We run blade enclosures with 16 half-height bays, which supply 12 V, cooling air and network connections.
We need a half-height two-socket blade server to fill them, for data-centre customers who service it in the aisle.

1. Volume: 50,000 a year.
2. It takes two 125 W LGA3647 processors (contact load 614 to 1,334 N each), 16 DDR4 modules of 133.35 x 31.25 mm, storage and two-port Ethernet controllers, and one interchangeable fabric card.
3. Two 15 mm SAS drives to SFF-8201 are changed from the front, running, without tools. A 20 N tug on a fitted drive must not free it.
4. The front also carries power control, status lamps, USB type A and micro-AB.
5. The bay takes a rigid envelope of 197.9 x 50.35 mm and 544.3 mm overall, within 0.6 mm. A soft seal may stand 1 mm proud on top. One side has a channel for a runner 11 mm high and 6 mm deep, centred 25 mm up. Each side has a 2 mm edge, 109 mm behind the blade's front, that may be pushed or pulled on.
6. The midplane has two guide sockets 56 mm apart, to be met at least 15 mm before the contacts. Its connectors need up to 150 N.
7. One person docks and removes it without tools, with at most 100 N by hand and 15 N by thumb. Nothing moves out more than 25 mm at the front for this. A 100 N pull must not free a docked blade.
8. Supply: 40 A at most. Air: 20 l/s, front to rear, at 10 to 35 °C.
9. Loaded mass: 7.5 kg at most.
10. Emissions: EN 55032 class A.
11. The top opens without tools.
12. Metalwork, plastics and cooling parts together: 75 euros at most.
13. Our maker builds computer hardware in series. Tooling must pay back in the first year, and the line does no hand fitting or adjusting.

**Design reasoning**

**What the bay leaves us**

The height is the hard limit. With 1 mm sheet above and below, 48.35 mm remains for boards, sinks and drives. The runner takes 6 mm of the width and a foot on the handle's other side 3.9 mm, so the tray is 188 mm wide outside and 186 mm inside.

The processors take 250 W, the modules 64 W, the drives 16 W and four controllers 34 W. With converter losses I allow 410 W, which is 34 A at 12 V. Carrying it away at a 20 K rise takes 410 / (1.2 x 1005 x 20) = 0.017 m³/s, or 17 l/s.

The worst handling loads are 100 N on the front handle, perhaps at one end, and 150 N at the midplane connectors.

**Processors in line, drives over the board**

Side by side, both processors would breathe cool air. But two 87 mm sinks fill the width, so the modules must stand in front or behind, with their middles at least 120 mm from the socket's middle. In line, they stand on both sides, 48 to 85 mm away, and the fast memory lines stay short. The price is air about 6 K warmer at the rear processor: 125 W in 17 l/s.

Drives flat on the floor would push the system board back by 100 mm. The memory sockets already begin 139 mm from the front, so the chipset and storage card would have no place. I put both drives side by side in a cage 28 mm up, with the storage card, ports and air inlet below. Network and fabric cards stack at the rear.

**Getting 150 N from a 100 N hand**

A plain handle can't seat the connectors. A swinging lever could, but one 60 mm long, opened 45 degrees, stands out 42 mm. So the handle pulls straight out by 20.5 mm and works two hidden cam levers.

Each lever is a fork that straddles the bay's edge. The handle's pin pulls 23 mm from the pivot; the farthest jaw tip works at 12.5 mm. That is at least 1.8 to 1, and the hand's own push on the blade adds to it, so 150 N asks for about 53 N before friction. The levers are 2 mm C45 steel, hardened because their small jaws bear on the edge.

An off-centre pull must not jam the handle. Its two steel links run on shoulder screws 90 mm apart. With the hand 75 mm off centre and friction of 0.15, guide drag is 2 x 0.15 x 75 / 90, a quarter of the pull. Guides 20 mm apart would lock.

The bar's top is only 7 mm up, so air and a USB plug pass over it.

**Held shut, and held open**

A zinc latch in the handle's corner hooks behind a post on the tray. Its tooth leans so that a pull draws it shut. The thumb works against a spring of about 8 N.

If the handle slid in before docking, the rear jaws would swing out and strike the bay's edge. A second sprung piece therefore drops into a notch of the lower link at full stroke. Its nose then stands out of the wall, and the bay's mouth presses it in to free the handle.

**Changing a drive while it runs**

Each drive sits in a 0.8 mm steel frame with nylon rails. Pressing a button lets a sprung handle fly out through 52 degrees. Its toe bears on the cast front frame and levers the drive 4.5 mm out of its receptacle; on closing, its heel draws the drive in. The button's hook pulls almost through its own pivot, so a tug on the shut handle hardly turns it.

**Pressing the processors down**

Screws tightened to a torque would leave the contact load to friction. Instead two nuts per sink run down until they bottom, each lifting a steel leaf by 1 mm. A leaf of 14 x 1.8 mm, held 74 mm apart, has a stiffness of 192EI/L³, about 610 N/mm. Allowing for give in the feet, screws and plates, I estimate 880 N for the pair. A 2.5 mm backplate keeps the board flat. Posts of 4 and 5 mm let the sink drop on one way only.

**Sinks and air**

Aluminium would be lighter, but for the same spreading its base would need about 7 mm in place of copper's 3.5, taken from fins 28.5 mm high. I use copper bases with soldered fins folded from 0.2 mm strip at 1.2 mm pitch, which suits the price better than fins cut from solid. The front sink has about 0.36 m² of fin, the rear one 0.44 m² because its air is warmer. A moulded shroud closes the space over the memory.

**Keeping radio noise in**

A perforated spring screen stands behind the grille, sprung fingers bridge the gaps above and below each drive, clips earth the cover, and a conductive gasket presses on the bay.

**Sheet, castings and mouldings at 50,000**

- Tray, cover and cage are 1 mm galvanised steel from progressive dies: one thickness, no painting, bend radius 1 mm. At 1.5 mm, tray and cover alone gain about 0.9 kg and use up nearly all the mass allowance.
- Handle, latch, front frame and guide pins are zinc castings with cored walls and draft. Machining the handle's pockets and bosses would not fit the price.
- Panel, shroud, card supports and the backplane's cover are flame-retardant mouldings; the shroud and the backplane's cover need no slides.
- Screen, clips and fingers are stamped stainless spring strip, with bend radii of several thicknesses.
- Posts, studs and nuts are cold-headed. Small sinks are sawn from extrusions.

One coil spring serves the latch, the handle's lock and both drive buttons.

Bought parts include the processors, sockets, memory, drives, connectors, chips, screws, spring pins, and self-clinching nuts and standoffs.

**Building it**

The tray gets its standoffs, insulating film, runner, lock and levers, then the handle with its links. The tested system board follows with clamps and guide pins already on. Next come the storage and network cards, front panel and frame, and the drive cage with four screws. Sinks go in with their processors snapped underneath, then memory, shroud, backplane and cable. The fabric card, its retainer and hinged arm, the drives and the cover finish it.

**Check against the brief**

- Volume and tooling: series processes throughout; payback not costed.
- Processors, modules, controllers, cards, power button, status lamps and front ports: all have their places; their working is to be tested once the boards' fast lanes are routed. Contact load: estimated 880 N, to be measured.
- Drives: changed by button, handle and pull, met for spares already in a carrier (a bare drive takes four screws); running swaps to be tested. A 20 N tug at the handle's tip, with the heel's push added, puts up to 20 x (52 + 8) / 52 = 23 N on the hook. Its worst opening moment is 23 x 0.3 = 7 N·mm against the spring's 21; to be confirmed by test.
- Envelope: drawn at 197.9 x 50.35 x 544.3 mm; the tolerance chains through sheet, castings and boards must still be summed against the 0.6 mm. The gasket stands 0.5 mm proud, of 1 mm allowed. The runner is drawn 11 x 6 mm, centred 25 mm up, and the levers' jaws leave 2.5 mm for the bay's 2 mm edges.
- Guide pins: met, 56 mm apart and 18.3 mm ahead of the connector faces, where 15 mm is asked.
- Docking and removal: about 53 N plus friction, to be tested. Thumb force: about 8 N, to be tested. Handle travel: met, 20.5 of 25 mm. Holding 100 N: the latch sees about 60 MPa; its clinched post is to be tested.
- Supply: 34 A estimated, to be measured.
- Air: 17 l/s needed of 20. The ports leave only about 1,350 mm² of full grille openings, so the air could reach 13 m/s there. Before release I must work out the pressure loss and ask you what the enclosure's fans can give; if that is too little, the grille needs more open area. Pressure loss and processor temperatures are to be tested.
- Mass: about 6.4 kg estimated, to be weighed.
- Emissions: to be tested.
- Top: met, the cover slides 10 mm and lifts off.
- Price: not costed; quotes must settle the 75 euros, and the payback, before tooling is ordered. Single-thickness sheet, cast pockets, folded fins and the shared spring serve it.
- No fitting or adjusting: no step of the build calls for it, which the tolerance sums have yet to bear out; the two front screws need a ball-ended key.

One trade-off remains: the front memory's latches are reached only after the backplane is lifted out. The leaves work at an estimated 870 MPa and pry on their M3 screws, so those screws are class 10.9. This stays open until the strip's temper is chosen for that stress and the screws' load, prying included, is worked out. The boards' fast lanes still have to be routed.

design.py (build123d, millimetres) builds the pieces and their assembly, and ends with product, the parts list, where each made piece names the folder of its shop programs. Its other words: bodies: what moves as one, the first standing still; joins: how the copies of a body hold; joints: a tree, each at 0 in the pose drawn; after: joints that move first; holds_by: the pair that keeps a setting, or hand, or load; stops: copies that meet at the end of a range; loops: pins that close a linkage; followers: pushed along until they touch; springs: their two ends; order: each copy with the way it comes from, and how far; show: about six seconds of the product at work; comes_out: pulls right out; along: threaded on before the wire is fixed; beside: lies by the product; pushed: stays until it is moved on; bends: pressed aside as the other moves; part_of: the larger machine; limbs: a latch, tab or flap that bends as part of its piece; yearly: how many are made in a year; spec: the ratings, loads, sizes and flows of such a product; tools: tool points with their payload. Part 1 of 3:

FILE: design.py
"""Half-height two-socket blade server, lying flat: x runs from the handle to the guide pins."""
from math import cos, radians, sin

from build123d import *

LENGTH, WIDTH, HEIGHT = 544.3, 197.9, 50.35
SIDES = (1, -1)
M3, M3_CLEAR, M3_PILOT, CLINCH_HOLE, CSK_HEAD = 3, 3.4, 2.3, 4.2, 6.7

# Tray and cover
SHEET = 1
HALF = 94
INSIDE, WALL_TOP = HALF - SHEET, HEIGHT - SHEET
TRAY_X, CAGE_END, LEDGE_X, LEDGE_Y = (41, 520), 109, 54, 83
FRONT_SCREW = (88, 37.5)  # y, z
CAGE_SCREWS = [(x, 87.5) for x in (63, 100)] + [(x, -87.5) for x in (61, 99)]
RAIL_X, RAIL_Z, RAIL_T, RAIL_SCREWS = (133, 516), 25, 6, (165, 240, 320, 400, 490)
COVER_PINS, COVER_PIN_Z, COVER_SLIDE, COVER_HEM, COVER_AWAY = (150, 350, 495), 43.5, 10, 38, 402
COVER_PAD, COVER_STUDS, COVER_LEAF = (435, -62), [(398, -67), (398, -57)], 3
FILM = 0.25

# Docking handle
STROKE, HANDLE_HALF, HANDLE_Z, BAR_TOP, ARM_END, ARM_IN = 20.5, 94.5, (1, 24), 7, 40.5, 83.2
LINK_T, LINK_COLLAR, LINK_Y, LINK_X, LINK_Z = 1.5, 1.25, 91.4, (24.8, 123), (8.5, 21.7)
GUIDES, GUIDE_Z, LINK_SCREWS = (45.5, 135.5), 16.6, (29, 36.3)
LINK_END = GUIDES[1] + STROKE + 5
SHOULDER, LEVER_Z, LEVER_T = 4, 4.6, 2
PIVOT, DRIVE_PIN = (107, 87.5), (111, 64.5)
SEAT_BORE, SEAT_PROFILE = 3.2, [(0, 3.2), (2.2, 3.2), (2.2, SHEET), (4.3, SHEET), (4.3, LEVER_Z - 0.1), (0, LEVER_Z - 0.1)]
UPPER_JAWS, LOWER_JAWS = (95, 3.5, 6), (98.5, 2.5, 2.5)  # x of the heel; front and rear jaw, out from the wall
LATCH_PIVOT, LATCH_SWING, CATCH = (21, 87), 7, (46, 83.7)
SPRING_WIRE, LATCH_SPRING, LATCH_SPRING_X, LATCH_SPRING_Y = 0.45, (4, 5.9), 10, (78.5, 84.5)
LOCK_PIVOT, LOCK_SWING, LOCK_TOOTH, LOCK_NOSE, LOCK_SPRING_X = (76, -84.5), 6, (48.5, 52.5), (54, 58), 85
SPRING_PEG, SPRING_SEAT = 2.6, 0.45  # a half-sheared peg in sheet

# Front panel, cage and drives
FRAME_X, PANEL_X, PANEL_WALL, PANEL_HALF, FRAME_Z = 22, 27.5, 2, 82.5, 25.5
POWER, POWER_TRAVEL, USB, MICRO_USB, LAMPS, LAMP_Z = (60.5, 13), 0.5, (-65, 12.5), (-40.5, 13.5), (38, -29), 11
GRILLE_PITCH, GRILLE_RIB, GRILLE_Z = (4.7, 7.4), 1, 6.1
GRILLE = [(i, row) for row in (0, 1) for i in (-16, *range(-4, 7), 10, 15, 16)] + [(i, 2) for i in (*range(-16, -1), *range(2, 12), 15, 16)]
SCREEN_T, SCREEN_PEGS = 0.2, [(42, 15.5), (38, 4.2), (-25, 15), (-52, 15.5), (-52, 4.2)]
TIE_X, TIE_W, TIE_Z = 49, 8.4, (22.2, 25.3)  # the tang of the frame's middle post
BAY_Y, BAY_HALF, BAY_Z = 42.5, 39, (28, WALL_TOP - SHEET)
CAGE_HOLES = [(x, s * y) for s in SIDES for xs, ys in (((65.5, 102), (11, 74)), ((58, 93), (23.5, 61.5))) for x in xs for y in ys]
BOW_TIES = [(79, 73), (75, 12), (79, -12), (75, -73), (79, 81), (90, -81)]
CAGE_SLOTS = [(91, 81), (78, -81)]
DIVIDER_TABS, PANEL_TABS, PANEL_TAB_X = [(90, 3), (79, -3)], (-80, -4.6, 4.6, 80), 35.5
DIVIDER_RELIEF = (32, 43.5, 2)  # from, to, deep: keeps the divider's end off the backplane's live copper
GASKET_X, GASKET_T = (44.5, 52.5), 1.5
CAGE_FIELD, CAGE_RISE = ((53.5, 106.5), (-78.5, 78.5)), 0.5  # the raised field is closed at the rear
DRIVE, DRIVE_END, DRIVE_TOP = (100.45, 69.85, 15), 131.5, 45.5  # SFF-8201, board side up
DRIVE_SCREWS, DRIVE_SCREW_Z = (DRIVE_END - 14, DRIVE_END - 90.6), DRIVE_TOP - 3
CARRIER_T, CARRIER_WEB, CARRIER_Z, CARRIER_RAIL_T, CARRIER_RAIL_HALF = 0.8, 29.2, (29, 47), 3, 45.5
CARRIER_SIDE, CARRIER_MID = DRIVE[1] / 2 + CARRIER_T, sum(CARRIER_Z) / 2
CARRIER_HINGE, CARRIER_SWING, CARRIER_EJECT, CARRIER_PIN = (25.4, -33.5), 52, 4.5, 1.5
HEEL_T, HEEL_R, HEEL_H, KEY_Z = 2.2, 8, 8, 31.1
BUTTON_PIVOT, BUTTON_SWING, BUTTON_SPRING_Y = (27.1, 18.5), 19, 23.1
COIL_WIRE, COIL_R, COIL_PITCH, COIL_Z, COIL_LEG, COIL_SPLAY = 0.5, 1.3, 0.55, 43.15, 6.5, 21  # the carrier handle's torsion spring
COIL_TURN = 4.5 * 360 - COIL_SPLAY
COIL_TOP = COIL_Z + COIL_PITCH * COIL_TURN / 360
COIL_TIPS = [(CARRIER_HINGE[0] + COIL_R * cos(radians(COIL_SPLAY)) + COIL_LEG * sin(radians(COIL_SPLAY)),
              CARRIER_HINGE[1] - COIL_R * sin(radians(COIL_SPLAY)) + COIL_LEG * cos(radians(COIL_SPLAY)), COIL_Z),
             (CARRIER_HINGE[0] - COIL_R, CARRIER_HINGE[1] + COIL_LEG, COIL_TOP)]
CARRIER_VENTS = [(6 * i, CARRIER_MID + dz) for i in range(-4, 2) for dz in (-3.2, 3.2)]
FINGER_T, FINGERS = 0.2, [11 * (i - 2.5) for i in range(6)]
BACKPLANE_X, BACKPLANE_HALF, BACKPLANE_Z, BACKPLANE_SCREWS, BACKPLANE_SCREW_Z = 135.5, 83, (29.5, 45.8), (-60, 60), 34
BACKPLANE_TABS, SKIRT_Y, SKIRT_T = (-48, -32, 32, 71.5), (27, 76.5), 1.6
CAP_LATCH_X, CAP_BARB_Z = 124, 42.5
CAP_X, CAP_Z, GROUND_CLIPS, CLIP_T, CLIP_GRIP = (131, 143), (46, 48.2), (-80, 0, 80), 0.15, 0.12
SAS_Y, SAS_Z, SAS_TONGUE, SAS_POCKET = 4.8, DRIVE_TOP - 3.5, 33.39, 42.73  # SFF-8223: the plug lies off the drive's middle
CABLE_Y, CABLE_W, CABLE_Z, CABLE_END = -7, 34, (18.2, 40), 158

# System board and cards
BOARD_Z, BOARD_T, CARD_T, CARD_GAP = 5, 2, 1.6, 8
DECK = BOARD_Z + BOARD_T
CARD_Z = DECK + CARD_GAP
MEZZ_Z = CARD_Z + CARD_T + 15
BOARD_END, BOARD_HALF = 516.5, 91
BOARD_SCREWS = [(466, 85.5), (511.5, 87), (504.5, 58), (285, 84), (285, -72), (130, 84), (130, -84), (50, 50), (50, -52), (471, -0.5)]
STORAGE_SCREWS, NETWORK_SCREWS = [(80, -29), (126, -30)], [(445, -74.5), (512.5, -80.5)]
STORAGE_PLUG, NETWORK_PLUG, STORAGE_CABLE_X = (108, 26), (475, -87), 135
CHIPS = [(57, 5, DECK), (100, -4, CARD_Z + CARD_T), (478, -55, CARD_Z + CARD_T)]  # chipset, storage, network
CHIP, CHIP_T, CHIP_SINK = 23, 2.4, (28, 10, 3, 1.5, 7)  # sink: length, fins, pitch, base, height
MEZZ_SOCKETS, MEZZ_CHIP, MEZZ_SCREW, MEZZ_PEGS = [(471, -16), (471, 15)], (482, -49), (506, -85), [(432.5, 24), (507, 24)]
MEZZ_TOP = MEZZ_Z + CARD_T
CARD_SINK_X, CARD_SINK_Y, CARD_SINK_PITCH, CARD_SINK_FINS = (456, 501), -72.5, 2.2, 31
CARD_SINK_BASE, CARD_SINK_H, PUSH_PINS, PUSH_SPRING = 2, 10, [(491.5, -31.3), (473.5, -66.5)], (4.4, 6.5)
CARD_SINK_POCKETS = [((x - 4, x + 4), (y - 3.8, y + 3.8)) for x, y in PUSH_PINS] + [((451, 496), (y - 3.8, y + 3.8)) for y in (-42.3, -55.5)]
BRACKET_SCREWS, ARM_HINGE, ARM_HOOK_X, ARM_SWING = [(445, 31), (445, -16), (496, 38), (496, 2)], (518.5, 37.5), 443.2, 100
ARM_LEDGE, ARM_LOOP, HOOK_SWING = MEZZ_Z - 2.3, 47.8, 4.5
RETAINER_TAB, RETAINER_TAB_Z = (463, 477), 39.5
GUIDE_PINS, GUIDE_PIN_X, GUIDE_PIN_H, MIDPLANE_X = (45.5, -10.5), 512.5, 11, 526
GUIDE_HOLES, GUIDE_PEGS, GUIDE_TOP = (0, -13), (-6.5, -22.5), 4
GUIDE_PIN_SCREWS = [(GUIDE_PIN_X + x, y) for y in GUIDE_PINS for x in GUIDE_HOLES]
SIGNAL_Y, SUPPLY_Y = (-6, 41), (-26.5, -15)

# Processors and memory
SOCKETS = [(219.5, -8, 180), (359, 0, 0)]  # x, y, turn: front, rear
CPU, LID, SOCKET, SOCKET_WINDOW = (76, 56.5), (70, 50), (82, 60), (24, 16)  # LGA3647
CPU_Z, SINK_Z, SINK_T, SINK_L, SINK_W = DECK + 2.7, DECK + 7.5, 3.5, 108, (87, 102)
STUD_Y, POST_X, CLIP_X, CLIP_NOSE, SPRING_SCREW_X = 34.5, 47.5, 45, 48.2, 37
POSTS, CLIPS, KEY_POST = [(s * POST_X, s * STUD_Y) for s in SIDES], [(s * CLIP_X, -s * STUD_Y) for s in SIDES], (-49, 45)
POST_D, CPU_KEY, CPU_HOOK_W = (4, 5), (30, 27.5), 6  # unequal posts, a key and two hooks: the processor goes in one way only
END_SCREWS = [(48, 0), (-48, 18), (-48, -18)]
SPRING_SCREWS = [(a * SPRING_SCREW_X, b * STUD_Y) for a in SIDES for b in SIDES]
BOLSTER_T, BACKPLATE_T, LOAD_SPRING_T, LOAD_SPRING_RISE, LOAD_SPRING_Y = 1.5, 2.5, 1.8, 1, (-4.3, 9.7)  # two leaves give the socket about 880 N
BOLSTER_TOP = DECK + BOLSTER_T
NUT_D, NUT_Z = 7, BOLSTER_TOP + LOAD_SPRING_RISE + LOAD_SPRING_T
NUT_RIM, SINK_TOP = (8, 0.5), SINK_Z + SINK_T
CLIP_LEDGE, CLIP_PLAY = SINK_TOP + 4, 0.8  # the clips catch before the nuts press the socket's contacts down
STUD_HEAD, STUD_END = (7.4, 1.4, 1.5), LOAD_SPRING_T + 4  # square head: across, high, corner radius
NUT_TOP, NUT_SOCKET = SINK_TOP + 5.5, (5, 3)
NUT_BLANK_Z = NUT_Z - NUT_RIM[1] * (NUT_RIM[0] ** 2 - NUT_D ** 2) / (NUT_D ** 2 - 4 ** 2)
NUT_PROFILE = [(0, NUT_BLANK_Z), (NUT_D / 2, NUT_BLANK_Z), (NUT_D / 2, SINK_TOP), (4.75, SINK_TOP), (4.75, SINK_TOP + 1.5), (3.75, SINK_TOP + 1.5), (3.75, NUT_TOP), (0, NUT_TOP)]
POST_PROFILES = [[(0, -BOLSTER_T), (1.53, -BOLSTER_T), (1.53, 0), (3, 0), (3, 1.5), (d / 2, 1.5), (d / 2, 13), (d / 2 - 1, 15), (0, 15)] for d in POST_D]
FIN_T, FIN_PITCH, FIN_H = 0.2, 1.2, 28.5
FIN_STACKS = {"front": (99, 46), "rear": (106, 46), "side": (30.5, 14), "edge": (78, 7)}  # length, fins
SIDE_STACK_X = 23.75
DIMM, DIMM_Z, DIMM_PITCH = (133.35, 31.25), DECK + 2.4, 9.4  # JEDEC MO-309
DIMM_BANKS = [(210.5, 41.6, 8.8, 0), (210.5, -56.5, -DIMM_PITCH, 0), (359.5, 56.5, DIMM_PITCH, 180), (359.5, -56.5, -DIMM_PITCH, 180)]
DIMMS = [(x, y + i * pitch, turn) for x, y, pitch, turn in DIMM_BANKS for i in range(4)]
DIMM_RESTS = [(x, y + 1.5 * pitch) for x, y, pitch, turn in DIMM_BANKS]  # standoffs under the middle of each bank
SHROUD_Z, SHROUD_TABS = (46.7, 48.3), [(260.5, 270), (304.5, 314)]

PLAN, SIDE, END, CUT = Plane.XY, Plane.XZ, Plane.YZ, Mode.SUBTRACT


# Sketches, and the extrusion that every feature uses
def outline(points, r=0):
    with BuildSketch() as s:
        Polygon(*points, align=None)
        if r:
            fillet(s.vertices(), r)
    return s.sketch


def rect(u, v, r=0):
    return outline([(u[0], v[0]), (u[1], v[0]), (u[1], v[1]), (u[0], v[1])], r)


def span(middle, size):
    return middle - size / 2, middle + size / 2


def centred(w, h, at=(0, 0), r=0):
    return rect(span(at[0], w), span(at[1], h), r)


def discs(d, *places):
    with BuildSketch() as s:
        with Locations(*(places or [(0, 0)])):
            Circle(d / 2)
    return s.sketch


def slot(a, b, w):
    with BuildSketch() as s:
        SlotCenterPoint((Vector(a) + Vector(b)) / 2, b, w)
    return s.sketch


def strip(points, t=SHEET, r=None):
    """Section of bent sheet about its middle line, inside radius r."""
    with BuildLine() as middle:
        FilletPolyline(*points, radius=(r or t) + t / 2)
    a, b = (middle.wire().offset_2d(t / 2, side=side, closed=False) for side in (Side.LEFT, Side.RIGHT))
    ends = [Edge.make_line(p, min((b @ 0, b @ 1), key=lambda q: (q - p).length)) for p in (a @ 0, a @ 1)]
    return Face(Wire([*a.edges(), *b.edges(), *ends]))


def flip(points, side):
    return [(u, side * v) for u, v in points]


def both(points):
    """An outline, symmetric about its first axis, from one half."""
    return points + flip(points, -1)[::-1]


def pad(sketch, start, end, plane=PLAN, draft=0, mode=Mode.ADD):
    """Extrudes from start to end along the axis square to the plane; draft narrows it on the way."""
    way, solids = plane.z_dir.dot(Vector(1, 1, 1)), []
    for face in sketch.faces():
        solid = Solid.extrude(face, (0, 0, abs(end - start)))
        if draft:
            solid = solid.draft([f for f in solid.faces() if abs(f.normal_at().Z) < 0.5], PLAN, draft)
        solids.append(plane.offset(start * way) * (solid if (end - start) * way > 0 else solid.mirror(PLAN)))
    add(solids, mode=mode)


def cut(sketch, start, end, plane=PLAN, draft=0):
    pad(sketch, start, end, plane, draft, CUT)


def parted(sketch, start, parting, end, plane=PLAN, draft=1):
    """Extrudes both ways from a parting line."""
    pad(sketch, parting, start, plane, draft)
    pad(sketch, parting, end, plane, draft)


def turned(profile, plane=SIDE, axis=Axis.Z, mode=Mode.ADD):
    revolve((plane * outline(profile)).faces(), axis, mode=mode)


def tapped_hole(plane, thread, depth):
    """M3, from the plane's origin along its z; the drill's point ends at depth."""
    r = 1.25
    add(plane * Solid.revolve(SIDE * outline([(0, 0), (M3 / 2, 0), (M3 / 2, thread), (r, thread), (r, depth - 0.75), (0, depth)]).face(), 360, Axis.Z), mode=CUT)


def on_sockets(points, sockets=SOCKETS):
    return [(x + u * cos(radians(turn)), y + v * cos(radians(turn))) for x, y, turn in sockets for u, v in points]


def board_standoffs():
    return BOARD_SCREWS + STORAGE_SCREWS + NETWORK_SCREWS + GUIDE_PIN_SCREWS + on_sockets([KEY_POST], SOCKETS[1:])


# Chassis
def make_tray():
    y, z, low = HALF - SHEET / 2, SHEET / 2, WALL_TOP - 2
    (front, rear), lug, axis = TRAY_X, BAY_Z[1] - SHEET - z, LEVER_Z + LEVER_T / 2
    with BuildPart() as tray:
        pad(strip([(y, low), (y, z), (-y, z), (-y, low)]), front, rear - 2, END)
        pad(rect((PANEL_X + 2.5, front + 5), span(0, 160), 2), 0, SHEET)
        for s in SIDES:
            wall = (s * (INSIDE - 0.1), s * (HALF + 0.1), SIDE)
            pad(rect((CAGE_END + 3, rear - 2), (low, WALL_TOP - 0.4)), s * INSIDE, s * HALF, SIDE)  # the cover's bend lies on it
            pad(rect((front, CAGE_END), (low, WALL_TOP)), s * INSIDE, s * HALF, SIDE)
            for x in [x for x, across in CAGE_SCREWS if s * across > 0]:  # lugs that carry the cage
                cut(rect((x - 9.5, x + 4.8), (lug - 1.5, HEIGHT)), *wall)
                pad(strip([(s * y, lug - 3), (s * y, lug), (s * LEDGE_Y, lug)]), x - 8, x + 3.3, END)
            for zs in ((CAP_BARB_Z - 3.5, CAP_BARB_Z), (CAP_BARB_Z + 2.5, HEIGHT)):  # window and finger notch of the backplane's latch
                cut(rect((CAP_LATCH_X - 0.5, BACKPLANE_X + CARD_T + 0.5), zs), *wall)
            cut(rect((front, front + 3), span(FRONT_SCREW[1], 15)), *wall)
            pad(strip(flip([(front + 4, y), (front + z, y), (front + z, LEDGE_Y)], s)), *span(FRONT_SCREW[1], 12))
            cut(discs(M3_CLEAR, (s * FRONT_SCREW[0], FRONT_SCREW[1])), front, front + SHEET, END)
            pad(strip(flip([(rear - 4, y), (rear - z, y), (rear - z, 81)], s)), 12, 36)
            cut(rect((PIVOT[0] - 15, PIVOT[0] + 15), span(axis, LEVER_T + 0.8), 0.5), *wall)
            cut(discs(CLINCH_HOLE, *[(x, GUIDE_Z) for x in GUIDES]), *wall)
            for tab in SHROUD_TABS:
                cut(rect((tab[0] - 0.2, tab[1] + 0.2), (SHROUD_Z[0], HEIGHT)), *wall)
            for x in COVER_PINS:  # hooked slots for the cover's pins
                cut(slot((x, COVER_PIN_Z), (x + COVER_SLIDE, COVER_PIN_Z), 4.6), *wall)
                cut(rect(span(x + COVER_SLIDE + 0.5, 5.6), (COVER_PIN_Z - 2.3, HEIGHT)), *wall)
        x = COVER_PAD[0]  # pocket, ramp and way in for the cover latch's finger
        cut(outline([(x - 2.8, 42.8), (x + 13, 42.8), (x + 13, HEIGHT), (x + 7, HEIGHT), (x + 7, 47.6), (x + 4.5, 45.8),
                     (x + 2.8, 45.8), (x + 2.8, 47.5), (x - 2.8, 47.5)]), -INSIDE, -HALF, SIDE)
        cut(rect((RETAINER_TAB[0] - 0.2, RETAINER_TAB[1] + 0.2), (RETAINER_TAB_Z - 0.2, HEIGHT)), -INSIDE, -HALF, SIDE)
        cut(rect((LOCK_NOSE[0] - 2.5, LOCK_NOSE[1] + 9), (LEVER_Z - 0.4, LINK_Z[0] + 0.1), 0.5), -INSIDE, -HALF, SIDE)
        pad(discs(SPRING_PEG, (LOCK_SPRING_X, axis)), -INSIDE, SPRING_SEAT - INSIDE, SIDE)
        cut(discs(SPRING_PEG, (LOCK_SPRING_X, axis)), -HALF, SPRING_SEAT - HALF, SIDE)
        for x in RAIL_SCREWS:  # the rail is fixed at its middle and grows along the slots
            cut(discs(2.5, (x, RAIL_Z)) if x == RAIL_SCREWS[2] else slot((x - 0.6, RAIL_Z), (x + 0.6, RAIL_Z), 2.5), INSIDE, HALF, SIDE)
        cut(discs(CLINCH_HOLE, *board_standoffs(), *DIMM_RESTS, *on_sockets(END_SCREWS), CATCH, PIVOT, *flip([PIVOT], -1), LOCK_PIVOT), 0, SHEET)
        pad(discs(4, *CAGE_SCREWS), lug + z, lug - 1.5)
        cut(discs(M3, *CAGE_SCREWS), lug + z, lug - 1.5)
    return tray.part


def make_cover():
    y, z = HALF + 0.2 + SHEET / 2, HEIGHT - SHEET / 2
    with BuildPart() as cover:
        pad(strip([(y, COVER_HEM), (y, z), (-y, z), (-y, COVER_HEM)]), CAGE_END + 0.5, TRAY_X[1] - 2, END)
        pad(outline([(TRAY_X[1] - 2, -14), (MIDPLANE_X, -4), (MIDPLANE_X, 40), (TRAY_X[1] - 2, 50)]), WALL_TOP, HEIGHT)
        pad(rect((CAGE_END - 2.2, CAGE_END + 1), span(0, 2 * LEDGE_Y - 1)), WALL_TOP, HEIGHT)  # laps the cage
        cut(discs(CLINCH_HOLE, *[(x, COVER_PIN_Z) for x in COVER_PINS]), -WIDTH / 2, WIDTH / 2, SIDE)
        cut(centred(21, 21, COVER_PAD, 1.5), WALL_TOP, HEIGHT)
        cut(discs(M3, *COVER_STUDS), WALL_TOP, HEIGHT)
    return cover.part


def make_cover_latch():
    (x, y), z = COVER_PAD, WALL_TOP - 2
    with BuildPart() as latch:
        pad(centred(12, 20, (COVER_STUDS[0][0], y), 2), WALL_TOP - COVER_LEAF, WALL_TOP)
        pad(rect((COVER_STUDS[0][0], x - 8), span(y, 14)), WALL_TOP - COVER_LEAF, WALL_TOP)  # 7 N at the pad
        pad(centred(20, 20, COVER_PAD, 1.5), z, HEIGHT)
        pad(outline([(x - 10, y - 8), (x - 2.5, -INSIDE + 0.4), (x + 2.5, -INSIDE + 0.4), (x + 10, y - 8)]), z, WALL_TOP)
        pad(rect(span(x, 5), (-HALF, -INSIDE + 3)), z, z - 2)
        cut(discs(M3_CLEAR, *COVER_STUDS), WALL_TOP - COVER_LEAF, WALL_TOP)
        cut(outline([(x - 3, y - 6), (x + 4, y), (x - 3, y + 6), (x, y)]), HEIGHT, HEIGHT - 0.6)  # thumb grip
    return latch.part

def make_insulator():
    with BuildPart() as film:
        pad(outline(both([(TRAY_X[0] + 2, 60), (124, 60), (124, BOARD_HALF), (BOARD_END + 1.5, BOARD_HALF)]), 1), SHEET, SHEET + FILM)
        cut(discs(4.8, *board_standoffs()[2:], *DIMM_RESTS), 0, 2)
        cut(discs(7, *on_sockets(END_SCREWS)), 0, 2)
        cut(rect((BOARD_SCREWS[0][0] - 4, TRAY_X[1]), (BOARD_SCREWS[0][1] - 4, HALF)), 0, 2)
    return film.part


def make_guide_rail():
    with BuildPart() as rail:
        pad(rect(RAIL_X, span(RAIL_Z, 11), 1), HALF, HALF + RAIL_T, SIDE, 1)
        for a, b in zip(RAIL_SCREWS, [*RAIL_SCREWS[1:], RAIL_X[1]]):  # cored between the screw bosses
            cut(rect((a + 2.5, b - 2.5), span(RAIL_Z, 7), 1), HALF, HALF + RAIL_T - 2, SIDE, 1)
        cut(rect((RAIL_X[0] + 2, RAIL_SCREWS[0] - 2.5), span(RAIL_Z, 7), 1), HALF, HALF + RAIL_T - 3, SIDE, 1)
        cut(discs(1.7, *[(x, RAIL_Z) for x in RAIL_SCREWS]), HALF, HALF + RAIL_T, SIDE)
        cut(discs(26, (RAIL_X[0] + 21, HALF + RAIL_T + 12)), RAIL_Z - 6, RAIL_Z + 6)  # seat of the bay's detent
    return rail.part


# Docking handle
def make_handle(cast=False):
    low, top = HANDLE_Z
    wall = LINK_Y + 0.35
    with BuildPart(mode=Mode.PRIVATE) as hollow:
        for s in SIDES:
            pad(outline(flip([(5.3, LATCH_SPRING_Y[0]), (12, LATCH_SPRING_Y[0]), (17, 85.2), (ARM_END + 1, 85.2), (ARM_END + 1, wall), (14.7, wall)], s)), low, top - 2, draft=1)
        cut(outline([(-75.5, BAR_TOP - 2), (75.5, BAR_TOP - 2), (87.5, top - 2), (-87.5, top - 2)]), 0, ARM_END + 1, END)
        pad(rect((2, 8), span(0, 146), 1), low, BAR_TOP - 2, draft=3)
    with BuildPart() as handle:
        pad(outline(both([(0, 75), (14, HANDLE_HALF), (ARM_END, HANDLE_HALF), (ARM_END, ARM_IN), (18, ARM_IN), (10, 73)])), low, top, draft=1)
        cut(outline([(-74, BAR_TOP), (74, BAR_TOP), (86, top), (-86, top)]), 0, ARM_END, END)
        foot = HALF + RAIL_T - WIDTH
        pad(outline([(16, -HALF + 0.5), (20, foot), (50, foot), (50, -HALF - 0.4), (ARM_END - 1, -HALF - 0.4), (ARM_END - 1, -HALF + 0.5)]), low, 11, draft=1)
        add(hollow.part, mode=CUT)
        cut(rect((15.5, ARM_END + 1), (80, 86)), low, LEVER_Z + 3.5, draft=1)  # room for the latch
        cut(rect((2, 14), (82, HALF + 2)), low, 13, draft=1)  # window for its button
        for s in SIDES:  # room for the links' flanges
            cut(rect((LINK_X[0] - 1, ARM_END + 1), (s * 79, s * 86.5)), low, LINK_Z[0] + LINK_T + 0.5, draft=1)
        pad(slot(LATCH_PIVOT, (LATCH_PIVOT[0], 90), 6.6), top - 1, LEVER_Z + LEVER_T + 0.1, draft=1)
        cut(discs(M3_PILOT, LATCH_PIVOT), LEVER_Z + LEVER_T + 0.1, LEVER_Z + LEVER_T + 6, draft=2)
        if not cast:
            tapped_hole(Plane((*LATCH_PIVOT, LEVER_Z + LEVER_T + 0.1)), 7.5, 9)
            with Locations(*[Plane((x, s * (HANDLE_HALF - 0.3), GUIDE_Z), z_dir=(0, s, 0)) for x in LINK_SCREWS for s in SIDES]):
                add(countersink(4), mode=CUT)
    return handle.part


def countersink(depth):
    """Seat and clearance hole of an ISO 10642 M3 head."""
    r, head = M3_CLEAR / 2, CSK_HEAD / 2
    with BuildPart() as tool:
        turned([(0, 0.5), (head + 0.5, 0.5), (r, r - head), (r, -depth), (0, -depth)])
    return tool.part


def make_grip():
    with BuildPart() as grip:
        pad(outline(both([(10, 73), (13.8, 77.8)])), HANDLE_Z[0] + 0.5, BAR_TOP - 0.5)
        cut(discs(2, *[(14.2, 4 * i) for i in range(-18, 19)]), 0, BAR_TOP)
    return grip.part


def make_link(side):
    """An angle with a flat tail: its two guides, far apart, take the racking of a handle that is pushed off centre."""
    y, z = LINK_Y - LINK_T / 2, LINK_Z[0] + LINK_T / 2
    faces, collars = ((side * (LINK_Y - t), side * LINK_Y, SIDE) for t in (LINK_T, LINK_T + LINK_COLLAR))
    screws = [(x, GUIDE_Z) for x in LINK_SCREWS]
    with BuildPart() as link:
        pad(strip([(side * y, LINK_Z[1]), (side * y, z), (side * ARM_IN, z)], LINK_T), *LINK_X, END)
        pad(outline([(90, GUIDE_Z), (LINK_X[1], LINK_Z[0] + 2 * LINK_T), (LINK_END, LINK_Z[0] + 2 * LINK_T), (LINK_END, 25.5), (100, 25.5), (90, LINK_Z[1])]), *faces)
        pad(outline(flip([(92, 86), (DRIVE_PIN[0] - 5, DRIVE_PIN[1] - 5), (DRIVE_PIN[0] + 5, DRIVE_PIN[1] - 5), (DRIVE_PIN[0] + 5, 86)], side)), LINK_Z[0], LINK_Z[0] + LINK_T)
        if side < 0:  # the notch that the lock drops into
            cut(rect((LOCK_TOOTH[0] + STROKE - 0.4, LOCK_TOOTH[1] + STROKE + 0.8), (-ARM_IN - 2.65, 1 - ARM_IN)), *LINK_Z)
        cut(discs(CLINCH_HOLE, *flip([DRIVE_PIN], side)), *LINK_Z)
        pad(discs(4.5, *screws), *collars)
        cut(discs(M3, *screws), *collars)
        for x in GUIDES:
            cut(slot((x + 0.05, GUIDE_Z), (x + STROKE - 0.05, GUIDE_Z), SHOULDER + 0.2), *faces)
    return link.part


def make_cam_lever(side, heel, front_jaw, rear_jaw):
    """A fork that straddles the bay's edge, and a slotted arm for the link's pin."""
    pivot, arm = Vector(PIVOT), Vector(DRIVE_PIN) - Vector(PIVOT)
    along = lambda r: flip([tuple(pivot + arm.normalized() * r)[:2]], side)[0]
    reach = (arm - Vector(STROKE, 0)).length
    jaws = [(heel, 93), (101, HALF + front_jaw - 0.6), (108, HALF + front_jaw), (108, HALF), (110.5, HALF), (110.5, HALF + rear_jaw),
            (112.5, HALF + rear_jaw), (117.5, HALF), (112, 83), (104, 83)]
    with BuildPart() as lever:
        pad(outline(flip(jaws, side), 0.8), LEVER_Z, LEVER_Z + LEVER_T)
        pad(slot(along(2), along(reach), 10.6), LEVER_Z, LEVER_Z + LEVER_T)
        cut(slot(along(abs(arm.Y) - 0.3), along(reach + 0.3), CLINCH_HOLE + 0.2), 0, 10)
        cut(discs(SHOULDER + 0.15, *flip([PIVOT], side)), 0, 10)
    return lever.part


def make_pivot_seat():
    """A cup over the pivot's standoff: it spreads the lever's moment over the tray's floor."""
    with BuildPart() as seat:
        turned(SEAT_PROFILE)
        cut(discs(SEAT_BORE), 0, LEVER_Z)
    return seat.part


def make_release_latch():
    """Its tooth stands behind the post with the handle in, and draws shut under load; the ramp lifts it over the post as the handle closes."""
    (x, y), mid, top = CATCH, LEVER_Z + LEVER_T / 2, LEVER_Z + LEVER_T
    edge, tooth, out = y + CLINCH_HOLE / 2, y - 0.7, x + STROKE
    lug = LINK_Y + 0.27 - 18 * sin(radians(LATCH_SWING))
    head = outline([(4.6, LATCH_SPRING_Y[1]), (13, LATCH_SPRING_Y[1]), (13, 92), (8.5, 92)], 0.8)
    beam = outline([(12, 85.4), (21, 83.4), (28, 84.4), (31, edge), (x + 2.75, edge), (x + 2.35, tooth), (x + 9, tooth), (out - 2.5, edge), (out + 0.6, edge),
                    (out + 0.6, 86.9), (x + 2, 89.2), (ARM_END + 0.5, 89.1), (ARM_END - 1.5, lug), (28, 90.4), (21, 90.6), (12, 89.5)])
    with BuildPart() as latch:
        parted(beam, 2, mid, top)
        cut(rect((0, LATCH_PIVOT[0] + 4.2), (80, HALF)), 2, LEVER_Z, draft=3)  # room for the screw's head
        pad(discs(8, LATCH_PIVOT), LEVER_Z, top)
        cut(discs(SHOULDER + 0.15, LATCH_PIVOT), 0, 10)
        parted(head, 2, mid, 12, draft=1.5)
        cut(discs(3.4, (9.6, 87.8)), 2, 9.5, draft=3)
        pad(discs(SPRING_PEG, (LATCH_SPRING_X, mid)), LATCH_SPRING_Y[1] + 0.5, LATCH_SPRING_Y[1] - 2, SIDE)  # spring peg
    return latch.part


def make_handle_lock():
    """It rides on the lower link, and drops into its notch with the handle out. Its nose then stands out of the wall:
    the bay's mouth presses it in over the last 15 mm, so that the handle can be pushed home."""
    (x, y), (a, b), mid, top, edge, seat = LOCK_PIVOT, LOCK_TOOTH, LEVER_Z + LEVER_T / 2, LINK_Z[0] - 0.3, 0.05 - ARM_IN, LATCH_SPRING[1] - INSIDE
    with BuildPart() as lock:
        parted(outline([(a - 0.5, y + 6), (a - 0.5, y), (LOCK_NOSE[0], -HALF), (LOCK_NOSE[1], -HALF), (LOCK_NOSE[1] + 8, 3 - HALF), (x - 4.5, y - 4), (x - 4.5, y + 4), (b + 1, y + 6)]), LEVER_Z, mid, top)
        parted(outline([(x - 6, y - 4), (x + 3, y - 4), (x + 6, seat + 0.5), (x + 6, y + 1), (x + 3, y + 4), (x - 6, y + 4)]), LEVER_Z, mid, LEVER_Z + LEVER_T)
        parted(rect((x + 5.5, LOCK_SPRING_X + 2.5), (seat, y + 1), 0.5), mid - 2.2, mid, mid + 2.2)
        pad(outline([(a + 0.65, y + 5.5), (a, edge + 1.2), (a + 1.8, edge), (b, edge), (b, y + 5.5)]), top, LINK_Z[0] + LINK_T + 0.5, draft=1)
        pad(discs(SPRING_PEG, (LOCK_SPRING_X, mid)), seat + 0.5, seat - 2, SIDE)
        cut(discs(SHOULDER + 0.15, LOCK_PIVOT), 0, 10)
    return lock.part


def make_coil(outer, length):
    with BuildPart() as coil:
        pad(discs(outer), 0, length)
        cut(discs(outer - 2 * SPRING_WIRE), 0, length)
    return coil.part


# Front
def heel_room(side, width=6):
    return centred(width, HEEL_H + 1.6, (side * BAY_Y - BAY_HALF, CARRIER_MID))


def grille(rib, rows=1):
    """The inlet's openings, with ribs so wide between them; rows: how many each is split into."""
    (w, h), parts = GRILLE_PITCH, [(k + 0.5) / rows - 0.5 for k in range(rows)]
    with BuildSketch() as holes:
        with Locations(*[(w * i, GRILLE_Z + h * (row + part)) for i, row in GRILLE for part in parts]):
            Rectangle(w - rib, h / rows - rib)
        with Locations(*[(w * i, GRILLE_Z + 2.25 * h) for i in (12, 13, 14)]):  # over the power button
            Rectangle(w - rib, h / 2 - rib)
        with Locations((0, GRILLE_Z + 1.75 * h)):  # under the tang
            Rectangle(3 * w - rib, h / 2 - rib)
    return holes.sketch


def make_front_frame(cast=False):
    inner, outer, lintel = BAY_Y - BAY_HALF - 0.2, BAY_Y + BAY_HALF + 0.2, BAY_Z[1]
    half = [(inner, FRAME_Z), (inner, lintel), (outer, lintel), (outer, FRAME_Z), (HALF, FRAME_Z), (HALF, HEIGHT)]
    with BuildPart() as frame:
        pad(outline(half + [(-y, z) for y, z in half[::-1]]), PANEL_X, 12.5, END, 1)
        cut(outline(both([(12, 96), (20.5, 95), (12.5, 91), (FRAME_X, 79), (FRAME_X, 3.6), (19, 3.6)])), 0, HEIGHT)
        for s in SIDES:
            for z in (30.6, 44.8):
                cut(centred(6.5, 6.4, (s * (FRONT_SCREW[0] + 0.5), z), 1), PANEL_X, 19.5, END, 2)
            cut(discs(2.3, (s * FRONT_SCREW[0], FRONT_SCREW[1])), PANEL_X, FRAME_X - 1.5, END, 2)
            if not cast:
                tapped_hole(Plane((PANEL_X, s * FRONT_SCREW[0], FRONT_SCREW[1]), z_dir=(-1, 0, 0)), 6.5, 8.5)
            cut(heel_room(s), PANEL_X, CARRIER_HINGE[0], END, 2)  # the carrier handle's heel and toe bear on the rib between these
            cut(heel_room(s, 5), 12, FRAME_X, END, 1.5)
        pad(rect(span(0, TIE_W), (TIE_Z[0], FRAME_Z + 1)), PANEL_X, PANEL_X - 3, END, 1)
        pad(rect(span(0, TIE_W), TIE_Z), PANEL_X, TIE_X + 4.5, END, 0.7)  # a pin under the cage holds the post's foot by this tang
        if not cast:
            cut(discs(CLINCH_HOLE + 0.2, (TIE_X, 0)), *TIE_Z)
    return frame.part


def make_front_panel(staked=True):
    rear, back = TRAY_X[0], PANEL_X + PANEL_WALL
    half = [(PANEL_HALF, 0), (PANEL_HALF, FRAME_Z), (HALF, FRAME_Z), (HALF, HEIGHT)]
    through = (PANEL_X - 1, back, END)
    with BuildPart() as panel:
        pad(outline(half + [(-y, z) for y, z in half[::-1]]), rear, PANEL_X, END, 0.6)
        cut(rect(span(0, 2 * PANEL_HALF - 3.8), (-1, BAY_Z[0] - 2)), rear, back, END, 0.6)
        cut(rect(span(0, 2.8), (BAY_Z[0], BAY_Z[1] - 1)), rear, back + 3.5, END, 0.6)
        for s in SIDES:
            key = centred(2.6, 1.4, (s * BAY_Y + BAY_HALF, KEY_Z))  # stops a carrier that is upside down
            cut(rect(span(s * BAY_Y, 2 * BAY_HALF + 0.6), (BAY_Z[0] - 0.2, BAY_Z[1])) - key, PANEL_X, rear, END, 0.6)
            cut(heel_room(s), PANEL_X, back + 1.5, END, 0.6)
            for z in (30.7, 44.6):
                cut(centred(8.4, 6.6, (s * FRONT_SCREW[0], z), 0.5), rear, back, END, 0.6)
            cut(discs(M3_CLEAR + 0.3, (s * FRONT_SCREW[0], FRONT_SCREW[1])), rear, PANEL_X, END, 0.6)
            cut(rect((back, rear - 2), span(s * FRONT_SCREW[0], 6)), HEIGHT, HEIGHT - 0.9)
            with Locations(*[(0, s * (9 + 5.5 * i)) for i in range(13)]):
                cut(rect((back - 0.5, rear - 2.5), span(0, 3.2)), HEIGHT, BAY_Z[1] - 0.5)
        for y in PANEL_TABS:
            cut(rect((PANEL_TAB_X - 0.3, rear), span(y, 2)), HEIGHT, BAY_Z[1] - 0.5)
        cut(discs(7.5, (back + 2.8, 0)) - discs(5, (back + 2.8, 0)), HEIGHT, HEIGHT - 0.6)
        cut(grille(GRILLE_RIB), *through)
        cut(rect(span(0, TIE_W + 0.6), (TIE_Z[0] - 2.3, TIE_Z[1] + 0.3)), *through)
        pad(discs(2, *SCREEN_PEGS), back, back + SCREEN_T + (0 if staked else 1.35), END)
        if staked:  # hot-staked over the screen
            pad(discs(3, *SCREEN_PEGS), back + SCREEN_T, back + SCREEN_T + 0.6, END)
        pad(discs(14, POWER), PANEL_X, PANEL_X - 1, END)
        cut(discs(9.8, POWER), *through)
        cut(discs(3.5, *[(y, LAMP_Z) for y in LAMPS]), *through)
        cut(centred(14.8, 7.6, USB, 0.5), *through)
        cut(centred(8.4, 3.6, MICRO_USB, 0.5), *through)
    return panel.part


def make_front_screen():
    """The shield behind the grille: its lips press on the tray's floor and under the cage, and it closes round the ports' shells."""
    t, back, roof = SCREEN_T, PANEL_X + PANEL_WALL, BAY_Z[0] - SHEET
    x, through = back + t / 2, (back - 1, back + 1, END)
    with BuildPart() as screen:
        pad(strip([(x + 6, SHEET), (x, SHEET + 0.4), (x, roof - 1.3), (TRAY_X[0] + 0.5, roof - 1.3), (TRAY_X[0] + 3, roof + 0.15), (TRAY_X[0] + 5, roof - 0.8)], t, 6 * t), -80, 80, SIDE)
        cut(grille(0.5, 2) & rect(span(0, 160), (3.3, roof - 3.2)), *through)
        cut(rect(span(0, TIE_W + 0.6), (TIE_Z[0] - 2.3, roof)), back - 1, back + 2.5, END)
        cut(discs(9.8, POWER) + discs(3.5, *[(y, LAMP_Z) for y in LAMPS]) + discs(2.1, *SCREEN_PEGS), *through)
        cut(centred(14.5, 7.1, USB) + centred(7.9, 3.1, MICRO_USB), *through)
    return screen.part


def make_power_button():
    back = PANEL_X + PANEL_WALL
    with BuildPart() as button:
        pad(discs(11, POWER), back + 0.4, back + 1.6, END)  # the flange stands off the panel, which can't then hold the switch down
        pad(discs(9, POWER), back + 0.4, PANEL_X - 0.7, END)
        pad(discs(5.4, POWER), back + 1.6, back + 3.2, END)
        cut(discs(2.92, POWER), back + 3.2, back + 0.2, END)
        cut(discs(5, POWER), PANEL_X - 0.7, PANEL_X - 0.3, END)
    return button.part


# Drive cage and carriers
def make_cage_top():
    z = BAY_Z[1]
    with BuildPart() as top:
        pad(rect((TRAY_X[0] + 0.2, CAGE_END), span(0, 2 * INSIDE - 2.4), 1), z, WALL_TOP)
        for y in PANEL_TABS:
            pad(rect((PANEL_TAB_X, CAGE_END), span(y, 1.6)), z, WALL_TOP)
        pad(rect(*CAGE_FIELD, 2), WALL_TOP, WALL_TOP + CAGE_RISE, draft=45)
        cut(rect(*CAGE_FIELD, 2), z, z + CAGE_RISE, draft=45)
        cut(discs(4, *CAGE_HOLES), z, HEIGHT)
        cut(discs(4.8, *CAGE_SCREWS), z, HEIGHT)
        for x, y in CAGE_SLOTS:
            cut(slot((x - 3.7, y), (x + 3.7, y), 2.6), z, HEIGHT)
        for x, y in BOW_TIES + DIVIDER_TABS:
            waist = [(x - 3.5, 1.3), (x - 1.8, 1.3), (x - 0.8, 0.65), (x + 0.8, 0.65), (x + 1.8, 1.3), (x + 3.5, 1.3)]
            cut(outline([(u, y + v) for u, v in both(waist)]), z, HEIGHT)
    return top.part


def make_cage_ledge(side):
    """A strip on the cage's edge that seats the heads of its screws."""
    screws = [p for p in CAGE_SCREWS if side * p[1] > 0]
    (a, y), (b, y) = screws
    inner = [(CAGE_END, LEDGE_Y), (LEDGE_X + 4, LEDGE_Y), (LEDGE_X, LEDGE_Y + 4)]
    if side < 0:
        inner = [(CAGE_END, 86), (b + 6, 86), (b + 3, LEDGE_Y), (b - 3, LEDGE_Y), (b - 6, 86), (a + 6, 86), (a + 3, LEDGE_Y), (a - 3, LEDGE_Y), (LEDGE_X, LEDGE_Y + 4)]
    with BuildPart() as ledge:
        pad(outline(flip([(LEDGE_X, HALF), (CAGE_END, HALF), *inner], side), 0.8), WALL_TOP, HEIGHT)
        for x in (71, 76.5, 82, 87.5, 105.8) if side < 0 else ():
            cut(centred(3.6, 1.6, (x, -90.5), 0.5), WALL_TOP, HEIGHT)
        with Locations(*[(x, y, HEIGHT) for x, y in screws]):
            CounterSinkHole(2.65, CSK_HEAD / 2, SHEET, 90)
    return ledge.part


def make_cage_floor():
    """The backplane drops in between the ends of the walls and four tabs, which take the push of the drives."""
    y, z, top = BAY_Y + BAY_HALF + SHEET / 2, BAY_Z[0] - SHEET / 2, BAY_Z[1] - SHEET / 2
    tab, stop = BACKPLANE_X + CARD_T + SKIRT_T + 0.1 + SHEET / 2, sum(DRIVE_SCREWS) / 2 + CARRIER_RAIL_HALF + 0.3 + SHEET / 2
    with BuildPart() as floor:
        pad(strip([(y, CAP_Z[0]), (y, z), (-y, z), (-y, CAP_Z[0])]), TRAY_X[0] + 0.2, BACKPLANE_X - 0.1, END)
        for s in SIDES:
            pad(strip([(s * y, top - 4), (s * y, top), (s * (INSIDE - 0.8), top)]), LEDGE_X, CAGE_END - 2, END)
            cut(rect((stop - 3.5, stop + 4.2), span(CARRIER_MID - 0.5, 12)), s * (y - SHEET), s * (y + SHEET), SIDE)
            pad(strip(flip([(stop - 4.5, y), (stop, y), (stop, y - 3.5)], s)), *span(CARRIER_MID - 0.5, 9))  # stops the carrier before its plug bottoms
            with Locations(*[(0, s * BAY_Y + dy) for dy in (-21, 0, 21)]):
                for x in (61, 88, 115):
                    cut(centred(22, 17, (x, 0), 2), 0, BAY_Z[0])
        for y in BACKPLANE_TABS:
            pad(strip([(BACKPLANE_X - 1, z), (tab, z), (tab, SAS_Z + 2)]), *span(y, 10), SIDE)
        cut(discs(M3_CLEAR, *CAGE_SCREWS), BAY_Z[1], BAY_Z[1] - SHEET)
        cut(discs(CLINCH_HOLE, (TIE_X, 0)), 0, BAY_Z[0])
    return floor.part

def make_divider():
    y, z = BAY_Y - BAY_HALF - SHEET / 2, BAY_Z[0] + SHEET / 2
    low, high, deep = DIVIDER_RELIEF
    with BuildPart() as divider:
        pad(strip([(y, BAY_Z[1]), (y, z), (-y, z), (-y, BAY_Z[1])]), TRAY_X[0] + 0.5, BACKPLANE_X - 0.1, END)
        cut(rect((CAP_X[0] - 1, BACKPLANE_X), span(0, 10)), CAP_Z[0], HEIGHT)
        cut(outline([(BACKPLANE_X, low), (BACKPLANE_X - deep, low + deep), (BACKPLANE_X - deep, high - deep), (BACKPLANE_X, high)]), -5, 5, SIDE)
        for x, y in DIVIDER_TABS:
            pad(centred(6.6, SHEET, (x, y)), BAY_Z[1], WALL_TOP + 0.4)
    return divider.part


def make_gasket():
    with BuildPart() as gasket:
        pad(rect(GASKET_X, span(0, 178), 0.5), WALL_TOP, WALL_TOP + GASKET_T)
    return gasket.part


def make_carrier_frame():
    t, (low, high), (hx, hy), (bx, by), swing = CARRIER_T, CARRIER_Z, CARRIER_HINGE, BUTTON_PIVOT, radians(CARRIER_SWING)
    x, y, web = CARRIER_WEB + t / 2, CARRIER_SIDE - t / 2, CARRIER_WEB
    stop = hx + (HEEL_T + sin(swing) * (CARRIER_SIDE + hy)) / cos(swing)  # the open handle's heel lies on this edge
    with BuildPart() as frame:
        pad(strip(both([(DRIVE_END - 3, y), (x, y)]), t), low + 2 * t, high - 2 * t)
        for z, root in ((low + t / 2, low + 3), (high - t / 2, high - 3)):  # ears for the handle and the button
            for ys in ((hy + 1, hy + 10), (by - 13, by - 4)):
                pad(strip([(x, root), (x, z), (x - 3, z)], t), *ys, SIDE)
            pad(outline([(x - 2, hy + 1), (x - 2, hy + 10), (x - 3, hy + 10), (hx - 2.2, hy + 3), (hx - 2.2, hy - 1.2), (hx - 1.2, hy - 2.2), (hx + 1.2, hy - 2.2), (x - 2, hy - 1.2)]), *span(z, t))
            pad(outline([(x - 2, by - 13), (x - 2, by - 4), (bx + 1.7, by - 1.2), (bx + 1.7, by + 1), (bx + 0.7, by + 2), (bx - 2, by + 2), (bx - 2, by - 9), (x - 3, by - 13)]), *span(z, t))
        cut(discs(CARRIER_PIN, CARRIER_HINGE, BUTTON_PIVOT), low, high)
        cut(discs(M3_CLEAR, *[(x, DRIVE_SCREW_Z) for x in DRIVE_SCREWS]), -BAY_HALF, BAY_HALF, SIDE)
        cut(rect((web - 1, stop), (-BAY_HALF, hy + 1)), *span(CARRIER_MID, HEEL_H + 0.6))
        cut(carrier_vents(), web, web + t, END)
        pad(discs(SPRING_PEG, (BUTTON_SPRING_Y, CARRIER_MID)), web, web - SPRING_SEAT, END)
        cut(discs(SPRING_PEG, (BUTTON_SPRING_Y, CARRIER_MID)), web + t, web + t - SPRING_SEAT, END)
    return frame.part


def carrier_vents():
    return Sketch() + [centred(4.6, 5, place, 0.5) for place in CARRIER_VENTS]


def make_carrier_shield():
    """Spring fingers that earth the carrier on the cage's floor and roof before the plug meets, and close the gaps round the drive."""
    t, back, crest = FINGER_T, CARRIER_WEB + CARRIER_T, TRAY_X[0] + 3
    x, low, high = back + t / 2, DRIVE_TOP - DRIVE[2] - 0.4, DRIVE_TOP + 0.4
    with BuildPart() as shield:
        pad(rect(span(0, 2 * FINGERS[-1] + 4), (low + 1.2, high - 1.2)), back, back + t, END)
        for y in FINGERS:
            pad(strip([(crest + 3, BAY_Z[0] + 1.1), (crest, BAY_Z[0] - 0.05), (x, low), (x, high), (crest, BAY_Z[1] + 0.05), (crest + 3, BAY_Z[1] - 1.1)], t, 6 * t), *span(y, 4), SIDE)
        cut(carrier_vents(), back, back + t, END)
    return shield.part


def make_carrier_rail():
    """About the middle of its two screws; it fits either side."""
    pitch, h = DRIVE_SCREWS[0] - DRIVE_SCREWS[1], BAY_Z[1] - BAY_Z[0] - 0.5
    low, end = BAY_Z[0] + 0.1 - DRIVE_SCREW_Z, CARRIER_RAIL_HALF
    half = [(end - 4, low), (end, low + 2), (end, low + h - 2), (end - 4, low + h)]
    with BuildPart() as rail:
        pad(outline(half + [(-x, z) for x, z in half[::-1]]), 0, CARRIER_RAIL_T, SIDE, 12)
        cut(centred(2 * end + 2, 2.6, (0, KEY_Z - DRIVE_SCREW_Z)), CARRIER_RAIL_T, CARRIER_RAIL_T - 1.5, SIDE, 3)  # groove for the bay's key
        with Locations(*[Plane((s * pitch / 2, CARRIER_RAIL_T - 0.2, 0), z_dir=(0, 1, 0)) for s in SIDES]):
            add(countersink(4), mode=CUT)
    return rail.part


def make_carrier_handle():
    """An H-section bar. At its hinge a heel draws the drive in by 5.6 and a toe levers it out by CARRIER_EJECT; the button hooks over the tongue at its tip."""
    (x, y), mid, tip = CARRIER_HINGE, CARRIER_MID, BUTTON_PIVOT[1]
    front, rear, foot, tongue = FRAME_X + 0.2, CARRIER_WEB - 1.8, CARRIER_WEB - 0.5, CARRIER_WEB - LATCH_SPRING[1] + 0.1
    faces, heel = span(mid, 9), span(mid, HEEL_H)
    cam = [(HEEL_T, 0), (HEEL_T, 0.5 - HEEL_R), (HEEL_T - 0.6, -HEEL_R), (0.1, -HEEL_R), (0.1, -4.2), (-0.9, -3.1), (-2.3, -3.1), (-5, -5.3), (-6.3, -3.8), (-3, -0.4), (-3, 1.5)]
    with BuildPart() as handle:
        parted(outline([(front, y + 1), (rear, y + 1), (rear, tip - 9.5), (foot, tip - 9.5), (foot, tip - 7.8), (tongue + 1.5, tip - 6), (tongue + 1.5, tip - 0.2), (tongue + 0.5, tip + 0.6),
                        (tongue, tip + 0.6), (tongue, tip - 1.2), (front, tip - 2.2)]), faces[0], mid, faces[1], draft=0.6)
        for face, web in zip(faces, span(mid, 1.4)):
            cut(rect((front + 1.7, rear - 1.4), (y + 4, tip - 8), 0.5), face, web, draft=0.6)
        parted(discs(4.6, CARRIER_HINGE), CARRIER_Z[0] + CARRIER_T + 0.15, mid, faces[1] + 0.2, draft=0.6)
        parted(outline([(x + u, y + v) for u, v in cam]), heel[0], mid, heel[1], draft=0.6)
        pad(rect((front + 0.1, x - COIL_R - COIL_WIRE / 2), (y + 2.5, y + 9)), faces[1], COIL_TOP + 0.4, draft=0.6)  # the spring's leg bears on it
        for end in CARRIER_Z:
            cut(discs(CARRIER_PIN + 0.3, CARRIER_HINGE), end, mid, draft=0.6)
    return handle.part


def make_handle_spring():
    (x, y), splay, r = CARRIER_HINGE, radians(COIL_SPLAY), COIL_WIRE / 2
    with BuildPart() as spring:
        pad(discs(2 * COIL_R + COIL_PITCH, CARRIER_HINGE) - discs(2 * COIL_R - COIL_PITCH, CARRIER_HINGE), COIL_Z - COIL_PITCH / 2, COIL_TOP + COIL_PITCH / 2)
        for tip, way in zip(COIL_TIPS, ((-sin(splay), -cos(splay), 0), (0, -1, 0))):
            add(Solid.make_cylinder(r, COIL_LEG, Plane(tip, z_dir=way)))
    return spring.part


def make_carrier_button():
    """A rocker: pressing its pad swings its hook off the handle's tongue. The handle's pull passes through its pivot; tail and foot stop it on the web."""
    (x, y), mid, back = BUTTON_PIVOT, CARRIER_MID, CARRIER_WEB - LATCH_SPRING[1]
    faces, hub = span(mid, 13), span(mid, CARRIER_Z[1] - CARRIER_Z[0] - 2 * CARRIER_T - 0.3)
    rocker = outline([(FRAME_X, y + 0.4), (FRAME_X, y + 15), (back + 0.85, y + 15), (back + 0.85, y + 13.6), (back, y + 13.6), (back, y + 2.3), (x - 0.5, y + 2.3), (x + 1.2, y + 1),
                      (CARRIER_WEB - 0.05, y - 3), (CARRIER_WEB - 0.05, y - 5), (x + 0.6, y - 5), (x, y + 0.9), (back, y + 0.9), (back, y - 0.3), (back - 0.5, y - 0.3)])
    with BuildPart() as button:
        parted(rocker + discs(4, BUTTON_PIVOT), faces[0], mid, faces[1], draft=0.6)
        pad(discs(3.8, BUTTON_PIVOT), *hub)
        pad(discs(SPRING_PEG, (BUTTON_SPRING_Y, mid)), back - 0.5, back + 1.5, END)
        for end in hub:
            cut(discs(CARRIER_PIN + 0.25, BUTTON_PIVOT), end, mid, draft=0.5)
    return button.part


def make_backplane_cover():
    """It carries the backplane, and lifts out with it when the latches at its two ends are pinched."""
    back, t, leg, wall = BACKPLANE_X + CARD_T, 1.8, BACKPLANE_HALF + 0.2, INSIDE - 0.5
    low, top, barb = BAY_Z[0] + 1, CAP_Z[1], CAP_BARB_Z
    latch = [(leg, top - 0.3), (leg, low + 2), (leg + 2, low), (wall - 2, low), (wall, low + 2), (wall, barb - 3), (INSIDE + 0.8, barb - 0.6), (INSIDE + 0.8, barb), (wall, barb),
             (wall, top - 2.7), (INSIDE + 0.8, top - 2), (INSIDE + 0.8, top), (wall - t, top), (wall - t, low + t + 1), (wall - t - 1, low + t), (leg + t + 1, low + t), (leg + t, low + t + 1), (leg + t, top - 0.3)]
    screws = [(y, BACKPLANE_SCREW_Z) for y in BACKPLANE_SCREWS]
    with BuildPart() as cover:
        parted(rect(span(0, 2 * (leg + t) - 0.4), CAP_Z), CAP_X[0], back, CAP_X[1], END, 0.6)
        pad(rect(span(0, 4.6), (CAP_Z[0] - 2, CAP_Z[0] + 0.5)), BACKPLANE_X - 0.3, CAP_LATCH_X, END, 0.6)  # centres it in the divider
        for s in SIDES:
            pad(outline([(s * y, z) for y, z in latch]), back, CAP_LATCH_X, END, 0.6)
            pad(rect((s * SKIRT_Y[0], s * SKIRT_Y[1]), (BACKPLANE_Z[0] + 0.5, CAP_Z[0] + 1), 1), back, back + SKIRT_T, END)
            cut(centred(7, 4, (s * BAY_Y + SAS_Y, top - 1)), CAP_X[0], CAP_X[0] + 3.5, END, 0.6)
        pad(discs(5.2, *screws), back, back + 5.5, END, 0.6)
        cut(discs(1.8, *screws), back, back + 5.5, END, 0.6)
    return cover.part
